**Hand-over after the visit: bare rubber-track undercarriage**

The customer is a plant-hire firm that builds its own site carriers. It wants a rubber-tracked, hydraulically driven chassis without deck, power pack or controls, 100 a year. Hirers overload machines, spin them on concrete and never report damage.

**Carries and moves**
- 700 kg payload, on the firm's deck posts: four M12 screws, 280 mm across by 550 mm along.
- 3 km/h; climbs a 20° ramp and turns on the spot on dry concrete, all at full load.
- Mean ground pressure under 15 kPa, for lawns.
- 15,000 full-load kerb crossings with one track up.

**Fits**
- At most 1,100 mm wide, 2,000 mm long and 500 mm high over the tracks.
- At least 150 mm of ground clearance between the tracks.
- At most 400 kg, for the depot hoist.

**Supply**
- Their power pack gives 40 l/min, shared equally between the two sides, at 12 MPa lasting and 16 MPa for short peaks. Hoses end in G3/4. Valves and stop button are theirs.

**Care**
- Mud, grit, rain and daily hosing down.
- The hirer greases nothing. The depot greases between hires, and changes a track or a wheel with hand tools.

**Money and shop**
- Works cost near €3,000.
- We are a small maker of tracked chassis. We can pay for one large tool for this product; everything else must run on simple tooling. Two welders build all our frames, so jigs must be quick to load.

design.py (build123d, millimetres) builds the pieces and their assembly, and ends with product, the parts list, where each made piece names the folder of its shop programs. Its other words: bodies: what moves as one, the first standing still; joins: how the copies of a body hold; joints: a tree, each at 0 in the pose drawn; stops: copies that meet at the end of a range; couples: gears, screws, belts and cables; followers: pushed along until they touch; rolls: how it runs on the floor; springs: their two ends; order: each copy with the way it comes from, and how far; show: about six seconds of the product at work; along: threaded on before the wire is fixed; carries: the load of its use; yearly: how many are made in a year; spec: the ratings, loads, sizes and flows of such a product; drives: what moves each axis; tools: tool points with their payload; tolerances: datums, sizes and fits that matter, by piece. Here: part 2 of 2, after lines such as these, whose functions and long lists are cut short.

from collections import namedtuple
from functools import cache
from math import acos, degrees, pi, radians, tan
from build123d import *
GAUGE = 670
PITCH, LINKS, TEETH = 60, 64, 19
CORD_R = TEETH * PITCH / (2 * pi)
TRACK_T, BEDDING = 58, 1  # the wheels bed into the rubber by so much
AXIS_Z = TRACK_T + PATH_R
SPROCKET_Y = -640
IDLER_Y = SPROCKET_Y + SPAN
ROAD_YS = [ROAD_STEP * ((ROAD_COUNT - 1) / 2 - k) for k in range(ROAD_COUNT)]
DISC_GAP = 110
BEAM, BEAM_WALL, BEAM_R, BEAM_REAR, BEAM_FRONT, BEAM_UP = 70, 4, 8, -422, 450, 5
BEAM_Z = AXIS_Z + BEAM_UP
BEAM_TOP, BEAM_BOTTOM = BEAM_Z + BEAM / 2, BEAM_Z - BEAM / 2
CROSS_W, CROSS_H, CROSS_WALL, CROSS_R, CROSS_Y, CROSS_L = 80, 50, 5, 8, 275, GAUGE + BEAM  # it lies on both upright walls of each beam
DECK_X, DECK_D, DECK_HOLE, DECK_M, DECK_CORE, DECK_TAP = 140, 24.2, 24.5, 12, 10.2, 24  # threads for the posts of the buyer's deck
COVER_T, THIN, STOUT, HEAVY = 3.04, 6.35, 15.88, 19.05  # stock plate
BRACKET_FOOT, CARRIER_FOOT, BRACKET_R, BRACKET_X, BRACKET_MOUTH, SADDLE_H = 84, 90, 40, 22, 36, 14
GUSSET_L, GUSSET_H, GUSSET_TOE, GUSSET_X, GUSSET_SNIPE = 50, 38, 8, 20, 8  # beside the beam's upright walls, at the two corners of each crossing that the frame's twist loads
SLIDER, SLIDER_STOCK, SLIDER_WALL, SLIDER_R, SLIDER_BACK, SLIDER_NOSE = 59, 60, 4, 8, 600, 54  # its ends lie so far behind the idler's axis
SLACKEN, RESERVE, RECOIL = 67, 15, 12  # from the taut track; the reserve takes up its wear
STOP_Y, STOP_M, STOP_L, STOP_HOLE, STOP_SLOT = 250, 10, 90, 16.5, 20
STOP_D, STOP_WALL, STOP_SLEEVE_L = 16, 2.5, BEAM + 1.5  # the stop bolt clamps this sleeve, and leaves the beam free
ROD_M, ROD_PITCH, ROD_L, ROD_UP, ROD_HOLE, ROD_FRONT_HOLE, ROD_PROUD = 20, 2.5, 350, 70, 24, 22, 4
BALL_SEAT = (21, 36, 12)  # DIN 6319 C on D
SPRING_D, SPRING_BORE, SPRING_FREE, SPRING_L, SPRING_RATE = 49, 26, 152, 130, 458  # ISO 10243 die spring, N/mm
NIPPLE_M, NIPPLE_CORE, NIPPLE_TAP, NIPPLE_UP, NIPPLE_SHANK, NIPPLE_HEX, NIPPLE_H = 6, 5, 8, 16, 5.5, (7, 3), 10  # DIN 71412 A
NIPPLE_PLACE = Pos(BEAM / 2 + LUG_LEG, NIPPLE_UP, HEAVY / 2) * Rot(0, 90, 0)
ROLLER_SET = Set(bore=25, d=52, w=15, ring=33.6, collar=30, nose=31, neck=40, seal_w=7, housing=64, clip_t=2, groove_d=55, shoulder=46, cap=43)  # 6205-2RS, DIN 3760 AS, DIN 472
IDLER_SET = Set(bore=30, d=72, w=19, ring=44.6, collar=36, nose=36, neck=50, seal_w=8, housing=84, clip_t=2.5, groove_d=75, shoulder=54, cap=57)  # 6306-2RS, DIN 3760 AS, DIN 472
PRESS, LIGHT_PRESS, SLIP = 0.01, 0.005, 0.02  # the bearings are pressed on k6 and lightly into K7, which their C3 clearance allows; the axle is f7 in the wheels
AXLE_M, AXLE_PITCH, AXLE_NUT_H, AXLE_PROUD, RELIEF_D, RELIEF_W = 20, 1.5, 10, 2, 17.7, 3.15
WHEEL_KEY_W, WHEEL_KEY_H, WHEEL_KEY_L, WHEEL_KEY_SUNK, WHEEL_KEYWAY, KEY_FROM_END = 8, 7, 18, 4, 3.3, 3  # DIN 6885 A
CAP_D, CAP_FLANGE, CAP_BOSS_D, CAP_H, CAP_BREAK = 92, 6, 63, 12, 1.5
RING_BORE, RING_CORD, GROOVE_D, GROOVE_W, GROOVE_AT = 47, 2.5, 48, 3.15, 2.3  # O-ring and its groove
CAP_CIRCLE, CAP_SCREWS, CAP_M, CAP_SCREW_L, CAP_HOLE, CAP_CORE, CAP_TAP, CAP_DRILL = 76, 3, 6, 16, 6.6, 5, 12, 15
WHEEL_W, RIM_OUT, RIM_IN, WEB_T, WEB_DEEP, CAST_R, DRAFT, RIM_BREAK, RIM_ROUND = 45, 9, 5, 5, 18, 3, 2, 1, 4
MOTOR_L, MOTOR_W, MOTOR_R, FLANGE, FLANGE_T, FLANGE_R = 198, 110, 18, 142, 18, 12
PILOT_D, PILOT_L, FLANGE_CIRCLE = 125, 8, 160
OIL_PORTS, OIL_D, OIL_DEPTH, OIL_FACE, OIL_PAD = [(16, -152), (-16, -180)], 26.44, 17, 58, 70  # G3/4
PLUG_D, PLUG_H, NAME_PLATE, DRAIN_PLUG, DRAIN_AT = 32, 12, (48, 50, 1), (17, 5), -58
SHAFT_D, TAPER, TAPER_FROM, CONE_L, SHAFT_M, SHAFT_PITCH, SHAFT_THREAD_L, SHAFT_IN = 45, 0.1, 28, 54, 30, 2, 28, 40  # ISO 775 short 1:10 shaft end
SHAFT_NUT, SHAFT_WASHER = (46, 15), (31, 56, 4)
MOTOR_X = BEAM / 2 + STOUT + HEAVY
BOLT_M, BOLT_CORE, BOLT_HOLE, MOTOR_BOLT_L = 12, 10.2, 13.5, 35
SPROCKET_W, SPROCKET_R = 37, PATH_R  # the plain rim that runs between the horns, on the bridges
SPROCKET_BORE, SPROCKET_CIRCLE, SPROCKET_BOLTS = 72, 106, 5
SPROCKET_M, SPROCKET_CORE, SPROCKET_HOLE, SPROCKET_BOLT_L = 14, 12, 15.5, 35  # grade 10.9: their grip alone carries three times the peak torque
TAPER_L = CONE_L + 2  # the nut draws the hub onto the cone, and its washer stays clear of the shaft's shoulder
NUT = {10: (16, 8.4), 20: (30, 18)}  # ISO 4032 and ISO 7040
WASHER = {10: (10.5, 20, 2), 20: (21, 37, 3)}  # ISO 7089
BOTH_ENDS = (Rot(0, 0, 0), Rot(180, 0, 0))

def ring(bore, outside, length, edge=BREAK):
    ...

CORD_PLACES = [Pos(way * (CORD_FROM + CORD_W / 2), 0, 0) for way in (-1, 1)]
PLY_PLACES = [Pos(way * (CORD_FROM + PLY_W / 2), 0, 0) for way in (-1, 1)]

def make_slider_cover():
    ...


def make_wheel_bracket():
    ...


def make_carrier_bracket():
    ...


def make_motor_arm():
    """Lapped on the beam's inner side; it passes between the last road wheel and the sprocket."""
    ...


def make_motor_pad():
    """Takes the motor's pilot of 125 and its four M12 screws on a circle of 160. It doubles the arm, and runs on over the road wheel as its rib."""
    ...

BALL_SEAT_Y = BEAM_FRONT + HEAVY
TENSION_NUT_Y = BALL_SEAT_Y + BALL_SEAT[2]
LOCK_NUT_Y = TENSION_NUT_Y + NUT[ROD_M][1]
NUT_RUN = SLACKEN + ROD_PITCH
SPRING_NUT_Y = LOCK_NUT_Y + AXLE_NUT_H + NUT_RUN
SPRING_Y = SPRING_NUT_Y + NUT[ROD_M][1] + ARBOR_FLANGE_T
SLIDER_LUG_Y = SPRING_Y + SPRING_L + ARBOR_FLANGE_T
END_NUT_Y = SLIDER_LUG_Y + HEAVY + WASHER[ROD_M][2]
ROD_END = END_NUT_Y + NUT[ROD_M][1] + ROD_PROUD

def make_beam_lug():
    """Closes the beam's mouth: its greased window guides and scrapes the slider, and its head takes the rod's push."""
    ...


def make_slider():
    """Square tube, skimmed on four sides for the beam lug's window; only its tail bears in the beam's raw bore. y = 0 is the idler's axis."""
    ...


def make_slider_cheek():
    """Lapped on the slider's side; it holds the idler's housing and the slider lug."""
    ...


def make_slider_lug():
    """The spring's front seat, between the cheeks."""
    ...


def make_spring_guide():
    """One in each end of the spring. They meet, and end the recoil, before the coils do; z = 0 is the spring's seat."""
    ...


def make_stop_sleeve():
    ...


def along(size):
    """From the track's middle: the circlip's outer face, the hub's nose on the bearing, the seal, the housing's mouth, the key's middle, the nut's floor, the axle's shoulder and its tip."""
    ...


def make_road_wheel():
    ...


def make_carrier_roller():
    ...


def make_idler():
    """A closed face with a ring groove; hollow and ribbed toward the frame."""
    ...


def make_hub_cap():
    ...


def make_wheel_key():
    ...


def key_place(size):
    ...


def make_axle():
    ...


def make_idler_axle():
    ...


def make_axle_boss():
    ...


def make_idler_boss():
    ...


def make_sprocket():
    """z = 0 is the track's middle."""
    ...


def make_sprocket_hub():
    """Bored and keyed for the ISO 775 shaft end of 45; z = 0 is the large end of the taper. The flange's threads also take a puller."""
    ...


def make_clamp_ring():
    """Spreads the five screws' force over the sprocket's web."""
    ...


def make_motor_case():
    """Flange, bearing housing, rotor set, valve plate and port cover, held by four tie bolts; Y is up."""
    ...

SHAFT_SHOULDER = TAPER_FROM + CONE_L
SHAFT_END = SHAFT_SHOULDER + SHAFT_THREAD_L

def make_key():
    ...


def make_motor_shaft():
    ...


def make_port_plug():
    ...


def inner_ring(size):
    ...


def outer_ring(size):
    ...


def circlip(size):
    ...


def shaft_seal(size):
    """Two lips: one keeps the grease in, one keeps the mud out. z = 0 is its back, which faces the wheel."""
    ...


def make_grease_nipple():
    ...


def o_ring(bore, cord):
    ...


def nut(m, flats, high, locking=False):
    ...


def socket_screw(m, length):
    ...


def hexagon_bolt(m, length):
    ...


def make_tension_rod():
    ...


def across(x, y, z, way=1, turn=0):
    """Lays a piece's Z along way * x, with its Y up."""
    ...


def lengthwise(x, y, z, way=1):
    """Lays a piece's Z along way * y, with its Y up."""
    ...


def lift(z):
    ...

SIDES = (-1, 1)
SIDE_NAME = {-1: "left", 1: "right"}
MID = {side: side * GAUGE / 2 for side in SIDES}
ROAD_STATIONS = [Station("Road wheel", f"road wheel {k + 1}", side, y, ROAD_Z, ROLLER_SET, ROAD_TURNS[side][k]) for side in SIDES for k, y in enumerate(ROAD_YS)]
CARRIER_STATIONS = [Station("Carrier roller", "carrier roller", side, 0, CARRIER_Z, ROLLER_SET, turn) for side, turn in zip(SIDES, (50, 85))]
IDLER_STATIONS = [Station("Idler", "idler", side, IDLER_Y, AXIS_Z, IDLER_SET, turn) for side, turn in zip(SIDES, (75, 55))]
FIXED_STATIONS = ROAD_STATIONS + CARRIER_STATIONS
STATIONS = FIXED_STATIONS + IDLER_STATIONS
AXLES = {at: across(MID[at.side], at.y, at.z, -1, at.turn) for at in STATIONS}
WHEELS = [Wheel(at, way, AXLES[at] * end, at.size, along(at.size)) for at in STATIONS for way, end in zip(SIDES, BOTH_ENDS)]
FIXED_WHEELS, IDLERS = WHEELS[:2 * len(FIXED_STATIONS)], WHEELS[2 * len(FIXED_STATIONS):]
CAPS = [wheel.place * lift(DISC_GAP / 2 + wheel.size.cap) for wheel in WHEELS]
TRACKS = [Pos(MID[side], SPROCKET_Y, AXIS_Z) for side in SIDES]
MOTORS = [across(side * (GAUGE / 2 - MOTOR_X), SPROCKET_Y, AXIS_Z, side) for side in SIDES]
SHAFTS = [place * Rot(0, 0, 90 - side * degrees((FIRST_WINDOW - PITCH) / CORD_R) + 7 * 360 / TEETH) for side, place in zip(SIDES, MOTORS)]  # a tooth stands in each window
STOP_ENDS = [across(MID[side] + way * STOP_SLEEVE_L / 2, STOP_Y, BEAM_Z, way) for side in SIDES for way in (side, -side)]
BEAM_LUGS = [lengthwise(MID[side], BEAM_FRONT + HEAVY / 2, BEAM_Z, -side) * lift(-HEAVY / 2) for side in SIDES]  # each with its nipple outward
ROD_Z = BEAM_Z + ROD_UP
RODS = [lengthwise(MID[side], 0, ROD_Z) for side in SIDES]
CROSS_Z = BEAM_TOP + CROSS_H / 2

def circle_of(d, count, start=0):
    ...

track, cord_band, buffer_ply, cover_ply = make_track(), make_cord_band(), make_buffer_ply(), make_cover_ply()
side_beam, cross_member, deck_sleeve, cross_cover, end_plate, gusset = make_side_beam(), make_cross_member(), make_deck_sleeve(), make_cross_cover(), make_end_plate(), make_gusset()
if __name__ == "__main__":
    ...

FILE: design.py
    wheel_bracket, carrier_bracket, axle_boss, motor_arm, motor_pad = make_wheel_bracket(), make_carrier_bracket(), make_axle_boss(), make_motor_arm(), make_motor_pad()
    beam_lug, slider, slider_cheek, slider_lug, slider_cover, idler_boss = make_beam_lug(), make_slider(), make_slider_cheek(), make_slider_lug(), make_slider_cover(), make_idler_boss()
    stop_sleeve, spring_guide, tension_rod, grease_nipple = make_stop_sleeve(), make_spring_guide(), make_tension_rod(), make_grease_nipple()
    recoil_spring, ball_seat = ring(SPRING_BORE, SPRING_D, SPRING_L, 0), ring(*BALL_SEAT, 0)
    road_wheel, carrier_roller, idler, hub_cap = make_road_wheel(), make_carrier_roller(), make_idler(), make_hub_cap()
    wheel_axle, idler_axle, wheel_key = make_axle(), make_idler_axle(), make_wheel_key()
    wheel_inner, wheel_outer, wheel_clip, wheel_seal = (part(ROLLER_SET) for part in (inner_ring, outer_ring, circlip, shaft_seal))
    idler_inner, idler_outer, idler_clip, idler_seal = (part(IDLER_SET) for part in (inner_ring, outer_ring, circlip, shaft_seal))
    sprocket, sprocket_hub, clamp_ring = make_sprocket(), make_sprocket_hub(), make_clamp_ring()
    motor_case, motor_shaft, key, port_plug = make_motor_case(), make_motor_shaft(), make_key(), make_port_plug()
    cap_ring, cap_screw = o_ring(RING_BORE, RING_CORD), socket_screw(CAP_M, CAP_SCREW_L)
    washer, thin_nut, rod_nut = ring(*WASHER[ROD_M], 0), nut(AXLE_M, NUT[AXLE_M][0], AXLE_NUT_H), nut(ROD_M, *NUT[ROD_M])
    stop_bolt, stop_washer, stop_nut = hexagon_bolt(STOP_M, STOP_L), ring(*WASHER[STOP_M], 0), nut(STOP_M, *NUT[STOP_M], True)
    motor_screw, sprocket_screw = socket_screw(BOLT_M, MOTOR_BOLT_L), socket_screw(SPROCKET_M, SPROCKET_BOLT_L)
    shaft_washer, shaft_nut = ring(*SHAFT_WASHER, 0), nut(SHAFT_M, *SHAFT_NUT)
    bolt_places = [place * hole for place in SHAFTS for hole in circle_of(SPROCKET_CIRCLE, SPROCKET_BOLTS)]

    assembly = Compound(children=[
        *[Pos(MID[side], 0, BEAM_Z) * side_beam for side in SIDES],  # Side beam
        *[Pos(0, way * CROSS_Y, CROSS_Z) * cross_member for way in SIDES],  # Cross member
        *[Pos(side * DECK_X, way * CROSS_Y, BEAM_TOP + CROSS_H) * deck_sleeve for way in SIDES for side in SIDES],  # Deck sleeve
        *[across(side * CROSS_L / 2, way * CROSS_Y, CROSS_Z, side) * cross_cover for way in SIDES for side in SIDES],  # Cross cover
        *[across(side * (GAUGE / 2 - way * face * (GUSSET_X + THIN / 2)) - face * THIN / 2, way * CROSS_Y + face * CROSS_W / 2, BEAM_TOP, face) * gusset for side in SIDES for way in SIDES for face in SIDES],  # Gusset
        *[lengthwise(MID[side], BEAM_REAR, BEAM_Z, -1) * end_plate for side in SIDES],  # End plate
        *[across(MID[at.side] + way * BRACKET_X, at.y, at.z, way) * wheel_bracket for at in ROAD_STATIONS for way in SIDES],  # Wheel bracket
        *[across(MID[at.side] + way * BRACKET_X, at.y, at.z, way, 180) * carrier_bracket for at in CARRIER_STATIONS for way in SIDES],  # Carrier bracket
        *[across(MID[at.side], at.y, at.z) * axle_boss for at in FIXED_STATIONS],  # Axle boss
        *[across(side * (GAUGE - BEAM - STOUT) / 2 - STOUT / 2, SPROCKET_Y, AXIS_Z) * motor_arm for side in SIDES],  # Motor arm
        *[across(side * (GAUGE / 2 - MOTOR_X + HEAVY / 2) - HEAVY / 2, SPROCKET_Y, AXIS_Z) * motor_pad for side in SIDES],  # Motor pad
        *[place * beam_lug for place in BEAM_LUGS],  # Beam lug
        *[place * NIPPLE_PLACE * grease_nipple for place in BEAM_LUGS],  # Grease nipple
        *[Pos(MID[side], IDLER_Y, BEAM_Z) * slider for side in SIDES],  # Slider
        *[lengthwise(MID[side], IDLER_Y - SLIDER_NOSE, BEAM_Z) * slider_cover for side in SIDES],  # Slider cover
        *[across(MID[side] + way * (SLIDER + THIN) / 2 - THIN / 2, IDLER_Y, AXIS_Z) * slider_cheek for side in SIDES for way in SIDES],  # Slider cheek
        *[across(MID[at.side], at.y, at.z) * idler_boss for at in IDLER_STATIONS],  # Idler boss
        *[rod * lift(SLIDER_LUG_Y) * slider_lug for rod in RODS],  # Slider lug
        *[rod * lift(ROD_END) * tension_rod for rod in RODS],  # Tension rod
        *[rod * lift(BALL_SEAT_Y) * ball_seat for rod in RODS],  # Spherical washer
        *[rod * lift(TENSION_NUT_Y) * rod_nut for rod in RODS],  # Tension nut
        *[rod * lift(LOCK_NUT_Y) * thin_nut for rod in RODS],  # Rod lock nut
        *[rod * lift(y) * rod_nut for rod in RODS for y in (SPRING_NUT_Y, END_NUT_Y)],  # Preload nut, thread lock
        *[rod * lift(SPRING_Y + SPRING_L / 2) * end * lift(-SPRING_L / 2) * spring_guide for rod in RODS for end in BOTH_ENDS],  # Spring guide
        *[rod * lift(SPRING_Y) * recoil_spring for rod in RODS],  # Recoil spring
        *[rod * lift(SLIDER_LUG_Y + HEAVY) * washer for rod in RODS],  # Tension washer
        *[across(MID[side] - STOP_SLEEVE_L / 2, STOP_Y, BEAM_Z) * stop_sleeve for side in SIDES],  # Stop sleeve
        *[end * stop_washer for end in STOP_ENDS],  # Stop washer
        *[end * lift(WASHER[STOP_M][2]) * stop_bolt for end in STOP_ENDS[::2]],  # Stop bolt
        *[end * lift(WASHER[STOP_M][2]) * stop_nut for end in STOP_ENDS[1::2]],  # Stop nut
        *[AXLES[at] * wheel_axle for at in FIXED_STATIONS],  # Axle
        *[AXLES[at] * idler_axle for at in IDLER_STATIONS],  # Idler axle
        *[wheel.place * lift(wheel.at.clip - wheel.size.clip_t) * wheel_clip for wheel in FIXED_WHEELS],  # Circlip
        *[wheel.place * lift(wheel.size.shoulder) * wheel_inner for wheel in FIXED_WHEELS],  # Bearing inner ring
        *[wheel.place * lift(wheel.size.shoulder) * wheel_outer for wheel in FIXED_WHEELS],  # Bearing outer ring
        *[wheel.place * lift(wheel.at.seal + wheel.size.seal_w) * Rot(180, 0, 0) * wheel_seal for wheel in FIXED_WHEELS],  # Shaft seal
        *[wheel.place * lift(wheel.at.clip - wheel.size.clip_t) * idler_clip for wheel in IDLERS],  # Idler circlip
        *[wheel.place * lift(wheel.size.shoulder) * idler_inner for wheel in IDLERS],  # Idler bearing inner ring
        *[wheel.place * lift(wheel.size.shoulder) * idler_outer for wheel in IDLERS],  # Idler bearing outer ring
        *[wheel.place * lift(wheel.at.seal + wheel.size.seal_w) * Rot(180, 0, 0) * idler_seal for wheel in IDLERS],  # Idler shaft seal
        *[wheel.place * key_place(wheel.size) * wheel_key for wheel in WHEELS],  # Wheel key
        *[wheel.place * lift(DISC_GAP / 2) * road_wheel for wheel in WHEELS if wheel.station in ROAD_STATIONS],  # Road wheel
        *[wheel.place * lift(DISC_GAP / 2) * carrier_roller for wheel in WHEELS if wheel.station in CARRIER_STATIONS],  # Carrier roller
        *[wheel.place * lift(DISC_GAP / 2) * idler for wheel in IDLERS],  # Idler
        *[wheel.place * lift(wheel.at.floor) * washer for wheel in WHEELS],  # Axle washer
        *[wheel.place * lift(wheel.at.floor + WASHER[AXLE_M][2]) * thin_nut for wheel in WHEELS],  # Axle nut, thread lock
        *[place * hub_cap for place in CAPS],  # Hub cap
        *[place * lift(-GROOVE_AT - GROOVE_W / 2) * cap_ring for place in CAPS],  # Cap O-ring
        *[place * lift(CAP_FLANGE) * hole * cap_screw for place in CAPS for hole in circle_of(CAP_CIRCLE, CAP_SCREWS)],  # Cap screw, thread lock
        *[place * motor_case for place in MOTORS],  # Motor case
        *[place * motor_shaft for place in SHAFTS],  # Motor shaft
        *[place * Pos(x, OIL_FACE, z) * Rot(-90, 0, 0) * port_plug for place in MOTORS for x, z in OIL_PORTS],  # Port plug
        *[place * lift(-FLANGE_T) * hole * Rot(180, 0, 0) * motor_screw for place in MOTORS for hole in circle_of(FLANGE_CIRCLE, 4, 45)],  # Motor screw, thread lock
        *[place * key for place in SHAFTS],  # Key
        *[place * lift(TAPER_FROM) * sprocket_hub for place in SHAFTS],  # Sprocket hub
        *[place * lift(MOTOR_X) * sprocket for place in SHAFTS],  # Sprocket
        *[place * lift(MOTOR_X + SPROCKET_W / 2) * clamp_ring for place in SHAFTS],  # Clamp ring
        *[place * lift(MOTOR_X + SPROCKET_W / 2 + THIN) * sprocket_screw for place in bolt_places],  # Sprocket screw, thread lock
        *[place * lift(TAPER_FROM + TAPER_L) * shaft_washer for place in SHAFTS],  # Shaft washer
        *[place * lift(TAPER_FROM + TAPER_L + SHAFT_WASHER[2]) * shaft_nut for place in SHAFTS],  # Shaft nut
        *[place * track for place in TRACKS],  # Track
        *[place * buffer_ply for place in TRACKS],  # Buffer ply
        *[place * at * cord_band for place in TRACKS for at in CORD_PLACES],  # Cord band
        *[place * at * cover_ply for place in TRACKS for at in PLY_PLACES],  # Cover ply
    ])


# ---------------------------------------------------------------- Product

def copy(piece, k):
    """The name of a piece's k-th copy, counted from 0."""
    return f"{piece}-{k + 1}"


def copies(piece, k, each):
    """The k-th batch of so many copies."""
    return [copy(piece, k * each + n) for n in range(each)]


def put(names, way, travel):
    return {"put": names if isinstance(names, list) else [names], "from": list(way), "travel": travel}


def disc(w):
    kind = WHEELS[w].station.kind
    return copy(kind, sum(wheel.station.kind == kind for wheel in WHEELS[:w]))


def of_set(piece, n, each=2):
    """The copies of a piece at the n-th station; the idlers have a larger kind of their own."""
    return copies(piece, n, each) if n < len(FIXED_STATIONS) else copies(f"Idler {piece.lower()}", n - len(FIXED_STATIONS), each)


def turns(distance):
    """Degrees that move a nut so far along the tension rod."""
    return distance / ROD_PITCH * 360


def made(folder, material, finish, **more):
    return {"folder": folder, "material": material, "finish": finish, **more}


def thread(male, d, pitch, start, end):
    return {"male": male, "d": d, "pitch": pitch, "from": list(start), "to": list(end)}


STEEL, ALLOY, BLACK, WHEEL_PAINT, ZINC = "structural steel S355", "alloy steel 42CrMo4", "#1c1d1f paint", "#333534 paint", "zinc steel"
AXLE_NUT, CAP_SCREW, MOTOR_SCREW, SPROCKET_SCREW, PRELOAD_NUT = (f"{name}, thread lock" for name in ("Axle nut", "Cap screw", "Motor screw", "Sprocket screw", "Preload nut"))
MOTOR = "orbital hydraulic motor 400 cm3/rev, 650 N m at 12 MPa, 850 N m at 16 MPa, square flange, 45 mm taper shaft on tapered roller bearings"
ROLLER_BEARING, IDLER_BEARING = "deep groove ball bearing 6205-2RS C3 25x52x15", "deep groove ball bearing 6306-2RS C3 30x72x19"
X, Y, Z = (1, 0, 0), (0, 1, 0), (0, 0, 1)
NORTH, SOUTH, BELOW = Y, (0, -1, 0), (0, 0, -1)

pieces = {
    **{name: made(name.lower().replace(" ", "_"), STEEL, BLACK) for name in (
        "Side beam", "Cross member", "Deck sleeve", "Cross cover", "Gusset", "End plate", "Wheel bracket", "Carrier bracket", "Axle boss", "Motor arm", "Motor pad", "Beam lug",
        "Slider", "Slider cheek", "Slider lug", "Slider cover", "Idler boss")},
    **{name: made(name.lower().replace(" ", "_"), "ductile iron", WHEEL_PAINT) for name in ("Road wheel", "Carrier roller", "Idler")},
    **{name: made(folder, ALLOY, "steel", threads=[thread(True, AXLE_M, AXLE_PITCH, (0, 0, way * (at.seat + RELIEF_W)), (0, 0, way * at.tip)) for way in SIDES])
       for name, folder, at in (("Axle", "axle", along(ROLLER_SET)), ("Idler axle", "idler_axle", along(IDLER_SET)))},
    **{name: made(name.lower().replace(" ", "_"), STEEL, ZINC) for name in ("Stop sleeve", "Spring guide", "Clamp ring")},
    "Hub cap": made("hub_cap", "aluminium 6061-T6", "#3c3f3e paint"),
    "Sprocket": made("sprocket", "ductile iron", "#2b2c28 paint"),
    "Sprocket hub": made("sprocket_hub", ALLOY, ZINC),
    "Track": made("track", "rubber NR", "#4c5052 rubber"),
    "Cord band": {"bought": "brass-plated steel cord 3 mm, 12 turns", "material": "steel cord", "finish": "brass", "grams": 1650},
    "Buffer ply": {"bought": "rubberised cross-rigid belting fabric, five plies of 1.5 mm, die-cut", "material": "fabric", "finish": "#2a2a2a fabric", "grams": 5600},
    "Cover ply": {"bought": "rubberised nylon breaker fabric, four plies of 1.5 mm", "material": "fabric", "finish": "#b09a70 fabric", "grams": 2500},
    "Motor case": {"bought": MOTOR, "material": "cast iron", "finish": "#b3a593 paint", "grams": 13000,
                   "threads": [thread(False, OIL_D, 1.814, (x, OIL_FACE, z), (x, OIL_FACE - OIL_DEPTH, z)) for x, z in OIL_PORTS]},
    "Motor shaft": {"bought": MOTOR, "material": ALLOY, "finish": "steel", "grams": 1700, "threads": [thread(True, SHAFT_M, SHAFT_PITCH, (0, 0, SHAFT_SHOULDER), (0, 0, SHAFT_END))]},
    "Port plug": {"bought": "threaded plastic port plug G3/4", "material": "HDPE", "finish": "white plastic", "grams": 6, "threads": [thread(True, OIL_D, 1.814, (0, 0, 0), (0, 0, -PLUG_H))]},
    "Key": {"bought": "parallel key DIN 6885 A 12x8x28", "material": "steel C45", "finish": "steel", "grams": 19},
    "Shaft washer": {"bought": "plain washer ISO 7089 size 30", "material": "steel", "finish": ZINC, "grams": 54},
    "Shaft nut": {"bought": "prevailing-torque thin nut M30x2", "material": "steel", "finish": "blackened steel", "grams": 125, "threads": [thread(False, SHAFT_M, SHAFT_PITCH, (0, 0, 0), (0, 0, SHAFT_NUT[1]))]},
    "Bearing inner ring": {"bought": ROLLER_BEARING, "material": "bearing steel 100Cr6", "finish": "steel", "grams": 40},
    "Bearing outer ring": {"bought": ROLLER_BEARING, "material": "bearing steel 100Cr6", "finish": "steel", "grams": 90},
    "Idler bearing inner ring": {"bought": IDLER_BEARING, "material": "bearing steel 100Cr6", "finish": "steel", "grams": 120},
    "Idler bearing outer ring": {"bought": IDLER_BEARING, "material": "bearing steel 100Cr6", "finish": "steel", "grams": 230},
    **{name: {"bought": f"double-lip shaft seal DIN 3760 AS {size.neck}x{size.d}x{size.seal_w} NBR", "material": "rubber NBR", "finish": "black rubber", "grams": grams}
       for name, size, grams in (("Shaft seal", ROLLER_SET, 10), ("Idler shaft seal", IDLER_SET, 24))},
    **{name: {"bought": f"internal circlip DIN 472 {size.d}x{size.clip_t}", "material": "spring steel", "finish": "blackened steel", "grams": grams, "flexible": True}
       for name, size, grams in (("Circlip", ROLLER_SET, 8), ("Idler circlip", IDLER_SET, 18))},
    "Wheel key": {"bought": f"parallel key DIN 6885 A {WHEEL_KEY_W}x{WHEEL_KEY_H}x{WHEEL_KEY_L}", "material": "steel C45", "finish": "steel", "grams": 7},
    "Cap O-ring": {"bought": f"ORING {RING_BORE}x{RING_CORD}", "material": "rubber NBR"},
    "Axle washer": {"bought": f"ISO7089 M{AXLE_M}"},
    AXLE_NUT: {"bought": f"ISO4035 M{AXLE_M}x{AXLE_PITCH}"},  # with its fine thread it is sold as ISO 8675
    CAP_SCREW: {"bought": f"ISO4762 M{CAP_M}x{CAP_SCREW_L}", "finish": ZINC},
    MOTOR_SCREW: {"bought": f"ISO4762 M{BOLT_M}x{MOTOR_BOLT_L}", "finish": "blackened steel"},
    SPROCKET_SCREW: {"bought": f"ISO4762 M{SPROCKET_M}x{SPROCKET_BOLT_L}", "finish": ZINC},
    "Tension rod": {"bought": f"ROD M{ROD_M}x{ROD_L}"},  # grade 8.8
    "Tension nut": {"bought": f"ISO4032 M{ROD_M}"},
    "Rod lock nut": {"bought": f"ISO4035 M{ROD_M}"},
    PRELOAD_NUT: {"bought": f"ISO4032 M{ROD_M}"},
    "Tension washer": {"bought": f"ISO7089 M{ROD_M}"},
    "Spherical washer": {"bought": f"spherical washer with conical seat DIN 6319 C and D for M{ROD_M}", "material": "steel", "finish": ZINC, "grams": 55},
    "Recoil spring": {"bought": f"compression die spring ISO 10243 extra heavy 50x25, free length {SPRING_FREE}, {SPRING_RATE} N/mm", "material": "spring steel", "finish": BLACK, "grams": 1000},
    "Grease nipple": {"bought": f"grease nipple DIN 71412 A M{NIPPLE_M}", "material": "steel", "finish": ZINC, "grams": 3, "threads": [thread(True, NIPPLE_M, 1, (0, 0, 0), (0, 0, -NIPPLE_SHANK))]},
    "Stop bolt": {"bought": f"ISO4017 M{STOP_M}x{STOP_L}"},
    "Stop washer": {"bought": f"ISO7089 M{STOP_M}"},
    "Stop nut": {"bought": f"ISO7040 M{STOP_M}"},
}
bodies, joins, joints, couples, followers, stops, springs, drives, order = {"frame": []}, [], [], [], [], [], [], [], []

# The frame is MAG welded in a jig: two side frames, two cross members, then the whole. The bosses of each side frame and slider are bored to size after welding.
# Pads and beam lugs come machined, and the seams keep 20 mm from the motors' seats, which one bar holds in line. The seams aren't drawn
for s, side in enumerate(SIDES):
    beam, arm, pad, lug, plate = (copy(piece, s) for piece in ("Side beam", "Motor arm", "Motor pad", "Beam lug", "End plate"))
    steps = [{"put": [beam]}]
    for n, at in enumerate(FIXED_STATIONS):
        if at.side == side:
            boss, road = copy("Axle boss", n), at in ROAD_STATIONS
            brackets = copies("Wheel bracket", n, 2) if road else copies("Carrier bracket", s, 2)
            joins += [[bracket, other, "weld"] for bracket in brackets for other in (beam, boss)]
            steps += [put(brackets, BELOW if road else Z, 40), put(boss, (side, 0, 0), 130)]
    joins += [[lug, beam, "weld"], [plate, beam, "weld"], [arm, beam, "weld"], [arm, plate, "weld"], [pad, arm, "weld"]]
    steps += [put(lug, NORTH, 40), put(plate, SOUTH, 40), put(arm, (-side, 0, 0), 60), put(pad, (-side, 0, 0), 60)]
    order.append({"group": f"{SIDE_NAME[side]} side frame", "steps": steps})
for c, name in enumerate(("rear cross member", "front cross member")):
    tube, sleeves, covers = copy("Cross member", c), copies("Deck sleeve", c, 2), copies("Cross cover", c, 2)
    joins += [[part, tube, "weld"] for part in sleeves + covers]
    order.append({"group": name, "steps": [{"put": [tube]}, put(sleeves, Z, 70), *[put(cover, (side, 0, 0), 30) for side, cover in zip(SIDES, covers)]]})
    for s in range(2):
        joins += [[tube, copy("Side beam", s), "weld"]] + [[rib, other, "weld"] for rib in copies("Gusset", 2 * s + c, 2) for other in (tube, copy("Side beam", s))]
order += [{"put": ["@left side frame"]}, put("@rear cross member", Z, 120), put("@front cross member", Z, 120), put("@right side frame", X, 150), put(copies("Gusset", 0, 8), Z, 60)]

# Tensioners: the tension nut pushes the idler out through the rod and the preloaded spring, and the lock nut jams it. The rod only pushes, and rocks on its spherical washer.
# The spring gives from 10 kN, over the pull of the peak torque in reverse, and lets a stone of 30 mm pass under the idler. The stop sleeve ends the travel, deep inside the beam.
# The ranges end where a new track is taut; as it wears, slider and tension nut go on past 0 by the reserve
for s, side in enumerate(SIDES):
    slide, recoil, pusher, jam = (f"{SIDE_NAME[side]} {name}" for name in ("tensioner", "recoil", "tension nut", "lock nut"))
    tube, lug, cover, boss, sleeve, bolt = (copy(piece, s) for piece in ("Slider", "Slider lug", "Slider cover", "Idler boss", "Stop sleeve", "Stop bolt"))
    rod, spring, end_washer, seat, adjuster, lock = (copy(piece, s) for piece in ("Tension rod", "Recoil spring", "Tension washer", "Spherical washer", "Tension nut", "Rod lock nut"))
    cheeks, (rear_guide, front_guide), (spring_nut, end_nut), (head_washer, nut_washer) = (copies(piece, s, 2) for piece in ("Slider cheek", "Spring guide", PRELOAD_NUT, "Stop washer"))
    bodies[slide], bodies[recoil], bodies[pusher], bodies[jam] = [tube, lug, cover, boss, *cheeks, front_guide, spring], [rod, spring_nut, rear_guide, end_washer, end_nut], [adjuster], [lock]
    joins += [[cover, tube, "weld"]] + [[cheek, other, "weld"] for cheek in cheeks for other in (tube, boss, lug)]
    nuts = {"type": "screw", "on": recoil, "at": [MID[side], TENSION_NUT_Y, ROD_Z], "axis": NORTH, "pitch": ROD_PITCH, "range": [0, turns(NUT_RUN)]}
    joints += [{"name": slide, "type": "slide", "on": "frame", "moves": slide, "at": [MID[side], BEAM_FRONT, BEAM_Z], "axis": Y, "range": [-SLACKEN, 0]},
               {"name": recoil, "type": "slide", "on": slide, "moves": recoil, "at": [MID[side], SLIDER_LUG_Y, ROD_Z], "axis": Y, "range": [0, RECOIL]},
               {"name": jam, "moves": jam, **nuts}, {"name": pusher, "moves": pusher, **nuts, "after": {jam: turns(NUT_RUN)}}]
    followers.append({"joint": slide, "between": [adjuster, seat], "toward": -1})  # the track's pull keeps the nut on its washer
    springs.append({"copy": spring, "from": [slide, [MID[side], SPRING_Y + SPRING_L, ROD_Z]], "to": [recoil, [MID[side], SPRING_Y, ROD_Z]]})
    stops += [{"joint": slide, "at": -SLACKEN, "between": [tube, sleeve]}, {"joint": jam, "at": turns(NUT_RUN), "between": [lock, spring_nut]},
              {"joint": recoil, "at": 0, "between": [end_washer, lug]}, {"joint": recoil, "at": RECOIL, "between": [rear_guide, front_guide]}]
    order += [{"group": recoil, "steps": [{"put": [rod]}, put(end_nut, NORTH, 30), put(end_washer, SOUTH, ROD_L)]},
              {"group": slide, "steps": [{"put": [tube]}, put(cover, NORTH, 30), *[put(cheek, (way, 0, 0), 30) for way, cheek in zip(SIDES, cheeks)], put(boss, X, 140), put(lug, Z, 70),
                                         put("@" + recoil, NORTH, ROD_L), *[put(part, SOUTH, ROD_L) for part in (front_guide, spring, rear_guide, spring_nut, lock, adjuster, seat)]]},
              put(copy("Grease nipple", s), (side, 0, 0), 20), put("@" + slide, NORTH, SLIDER_BACK),
              put(sleeve, (side, 0, 0), 90), put(head_washer, (side, 0, 0), 30), put(bolt, (side, 0, 0), 110), put(nut_washer, (-side, 0, 0), 30), put(copy("Stop nut", s), (-side, 0, 0), 30)]

# Wheels: both discs of a station are keyed to one axle, which runs in two bearings far apart, and the track turns them. Either disc holds the axle while its nuts are turned
for n, at in enumerate(STATIONS):
    s, name, sliding = SIDES.index(at.side), f"{SIDE_NAME[at.side]} {at.name}", at in IDLER_STATIONS
    carrier, boss = (f"{SIDE_NAME[at.side]} tensioner", copy("Idler boss", s)) if sliding else ("frame", copy("Axle boss", n))
    (shaft,), discs = of_set("Axle", n, 1), [disc(2 * n), disc(2 * n + 1)]
    clips, inners, outers, seals = (of_set(piece, n) for piece in ("Circlip", "Bearing inner ring", "Bearing outer ring", "Shaft seal"))
    feathers, washers, locks, caps, gaskets = (copies(piece, n, 2) for piece in ("Wheel key", "Axle washer", AXLE_NUT, "Hub cap", "Cap O-ring"))
    bodies[name] = [*discs, shaft, *inners, *feathers, *washers, *locks, *caps, *gaskets, *copies(CAP_SCREW, n, 2 * CAP_SCREWS)]
    bodies[carrier] += [*clips, *outers, *seals]
    joins += [[part, boss, "press"] for part in outers + seals] + [[inner, shaft, "press"] for inner in inners]
    joints.append({"name": name, "type": "hinge", "on": carrier, "moves": name, "at": [MID[at.side], at.y, at.z], "axis": X})
    couples.append({"follows": name, "drive": f"{SIDE_NAME[at.side]} drive", "between": [discs[0], copy("Sprocket", s)], "belt": copy("Track", s)})
    order += [{"group": name, "steps": [{"put": [shaft]}, put([inners[s], outers[s]], (at.side, 0, 0), 80)]},
              *[put(clip, (way, 0, 0), 50) for way, clip in zip(SIDES, clips)], put("@" + name, (at.side, 0, 0), 220), put([inners[1 - s], outers[1 - s]], (-at.side, 0, 0), 80)]
    for k, way in enumerate(SIDES):
        out, lid = (way, 0, 0), f"{name} {'outer' if way == at.side else 'inner'} cap"
        order += [{"group": lid, "steps": [{"put": [caps[k]]}, put(gaskets[k], (-way, 0, 0), 20)]},
                  {"put": [feathers[k]], "path": [list(AXLES[at].x_axis.direction * WHEEL_KEY_H), [way * 50, 0, 0]]}, put(seals[k], out, 60), put(discs[k], out, 80), put(washers[k], out, 30), put(locks[k], out, 30),
                  put("@" + lid, out, 30), put(copies(CAP_SCREW, 2 * n + k, CAP_SCREWS), out, 30)]

# Drives: each motor drops in between the side frames and is pushed into its pad. The sprocket goes on and off by its five screws, past the wheels, and leaves the hub on its cone
for s, side in enumerate(SIDES):
    name, out, inward = f"{SIDE_NAME[side]} drive", (side, 0, 0), (-side, 0, 0)
    case, shaft, feather, hub, wheel, plate, disk, lock = (copy(piece, s) for piece in ("Motor case", "Motor shaft", "Key", "Sprocket hub", "Sprocket", "Clamp ring", "Shaft washer", "Shaft nut"))
    screws = copies(SPROCKET_SCREW, s, SPROCKET_BOLTS)
    bodies[name] = [shaft, feather, hub, wheel, plate, disk, lock, *screws]
    joints.append({"name": name, "type": "hinge", "on": "frame", "moves": name, "at": [MID[side], SPROCKET_Y, AXIS_Z], "axis": X})
    drives.append({"joint": name, "by": [case, shaft], "rated": 650, "peak": 850, "speed": 300, "brake": False})
    order += [{"group": name + " motor", "steps": [{"put": [case, shaft]}, put(copies("Port plug", s, 2), Z, 30), put(feather, SHAFTS[s].x_axis.direction, 20)]},
              {"put": [f"@{name} motor"], "path": [[-side * (SHAFT_END + 3), 0, 0], [0, 0, 2 * FLANGE]]}, put(copies(MOTOR_SCREW, s, 4), inward, MOTOR_L + 30),
              put(hub, out, 100), put(disk, out, 40), put(lock, out, 40),
              {"put": [wheel], "path": [[side * 38, 0, 0], [0, -50, 0], [side * 120, 0, 0]]}, put(plate, out, 40), put(screws, out, 50)]

# Tracks: vulcanised round their plies and cords, then flexed over sprocket and idler while the idler is drawn back.
# The peak pull of 4.7 kN on six of the nine teeth in mesh presses each bridge's flank with 1.5 MPa, and shears its two ends with 0.4 MPa.
for s, side in enumerate(SIDES):
    rubber, buffer, layers = copy("Track", s), copy("Buffer ply", s), [copies(piece, s, 2) for piece in ("Cord band", "Cover ply")]
    joins += [[rubber, part, "overmould"] for part in sum(layers, [buffer])]
    order.append({"group": f"{SIDE_NAME[side]} track", "steps": [{"put": [buffer]}, *[{"put": layer, "in_place": "wound"} for layer in layers], {"put": [rubber], "in_place": "poured"}]})  # laid up raw, then pressed and cured
order.append({"put": ["@left track", "@right track"], "in_place": "opened"})  # each endless track is flexed and levered over its wheels as one


def drive_to(distance, seconds):
    return {"move": {"roll": distance, **{drive["joint"]: round(-degrees(distance / CORD_R), 1) for drive in drives}}, "seconds": seconds}

# Supply: the buyer's machine gives each motor 20 l/min at 12 to 16 MPa through its two G3/4 ports, from a reversing valve whose stop button centres it.
# A pivot turn at full load on dry concrete takes about 640 N m a side, and the tracks slip on the ground before the peak torque is reached.
# The motors are the plain kind, with no brake: the buyer's counterbalance valves stop them on a slope, but they creep, so the machine is parked on the level or chocked.
# The chassis has no electrics, and leaves the works without hoses, its ports plugged.
product = {
    "name": "Rubber track undercarriage chassis, outdoor tracked robot base",
    "yearly": 100,
    "pieces": pieces,
    "bodies": bodies,
    "joins": joins,
    "joints": joints,
    "couples": couples,
    "followers": followers,
    "stops": stops,
    "springs": springs,
    "drives": drives,
    "order": order,
    "tools": [{"on": "Cross member-1", "at": [0, -CROSS_Y, BEAM_TOP + CROSS_H], "payload_kg": 350}, {"on": "Cross member-2", "at": [0, CROSS_Y, BEAM_TOP + CROSS_H], "payload_kg": 350}],  # 700 kg in all, which the deck brings onto the four sleeves
    "carries": [{"on": copies("Deck sleeve", 0, 4), "newtons": 6900}],
    "rolls": {"along": Y, "wheels": []},  # no wheel meets the floor: they roll on the tracks, which lie on it
    "show": [drive_to(TEETH * PITCH, 2), drive_to(-TEETH * PITCH / 2, 3), drive_to(0, 1.5)],
    "tolerances": {
        **{name: {"features": [{"at": [0, (size.d - LIGHT_PRESS) / 2, way * (size.shoulder + size.w / 2)], "size": [-0.016, 0.014]} for way in SIDES]}  # K7
           for name, size in (("Axle boss", ROLLER_SET), ("Idler boss", IDLER_SET))},
        **{name: {"features": [{"at": [0, (size.bore + PRESS) / 2, way * (size.shoulder + size.w / 2)], "size": [-0.008, 0.005]} for way in SIDES]}  # k6
           for name, size in (("Axle", ROLLER_SET), ("Idler axle", IDLER_SET))},
    },
    "spec": {"grams": 310000,
             "use": "vehicle, outdoor",
             "mates": [["Motor case-1", "G3/4"], ["Deck sleeve-1", f"M{DECK_M}"]],
             # Peak torque; the track's pull on a sprocket and on one idler disc; one road wheel disc on a kerb; the horns' push on a rim in a skid turn
             "loads": [{"joint": "left drive", "newton_metres": 850}, {"on": "Sprocket-1", "newtons": 8000, "way": NORTH, "at": [MID[-1], SPROCKET_Y, AXIS_Z]},
                       {"on": "Idler-1", "newtons": 5400, "way": SOUTH}, {"on": "Road wheel-1", "newtons": 2600, "way": Z},
                       *[{"on": piece, "newtons": 1800, "way": (-1, 0, 0), "at": [MID[-1] - DISC_GAP / 2, y, TRACK_T + 2]} for piece, y in (("Idler-1", IDLER_Y), ("Road wheel-1", ROAD_YS[0]))],
                       {"on": "Sprocket-1", "newtons": 1800, "way": X, "at": [MID[-1] - SPROCKET_W / 2, SPROCKET_Y, AXIS_Z - SPROCKET_R + CAST_R]}]},
}
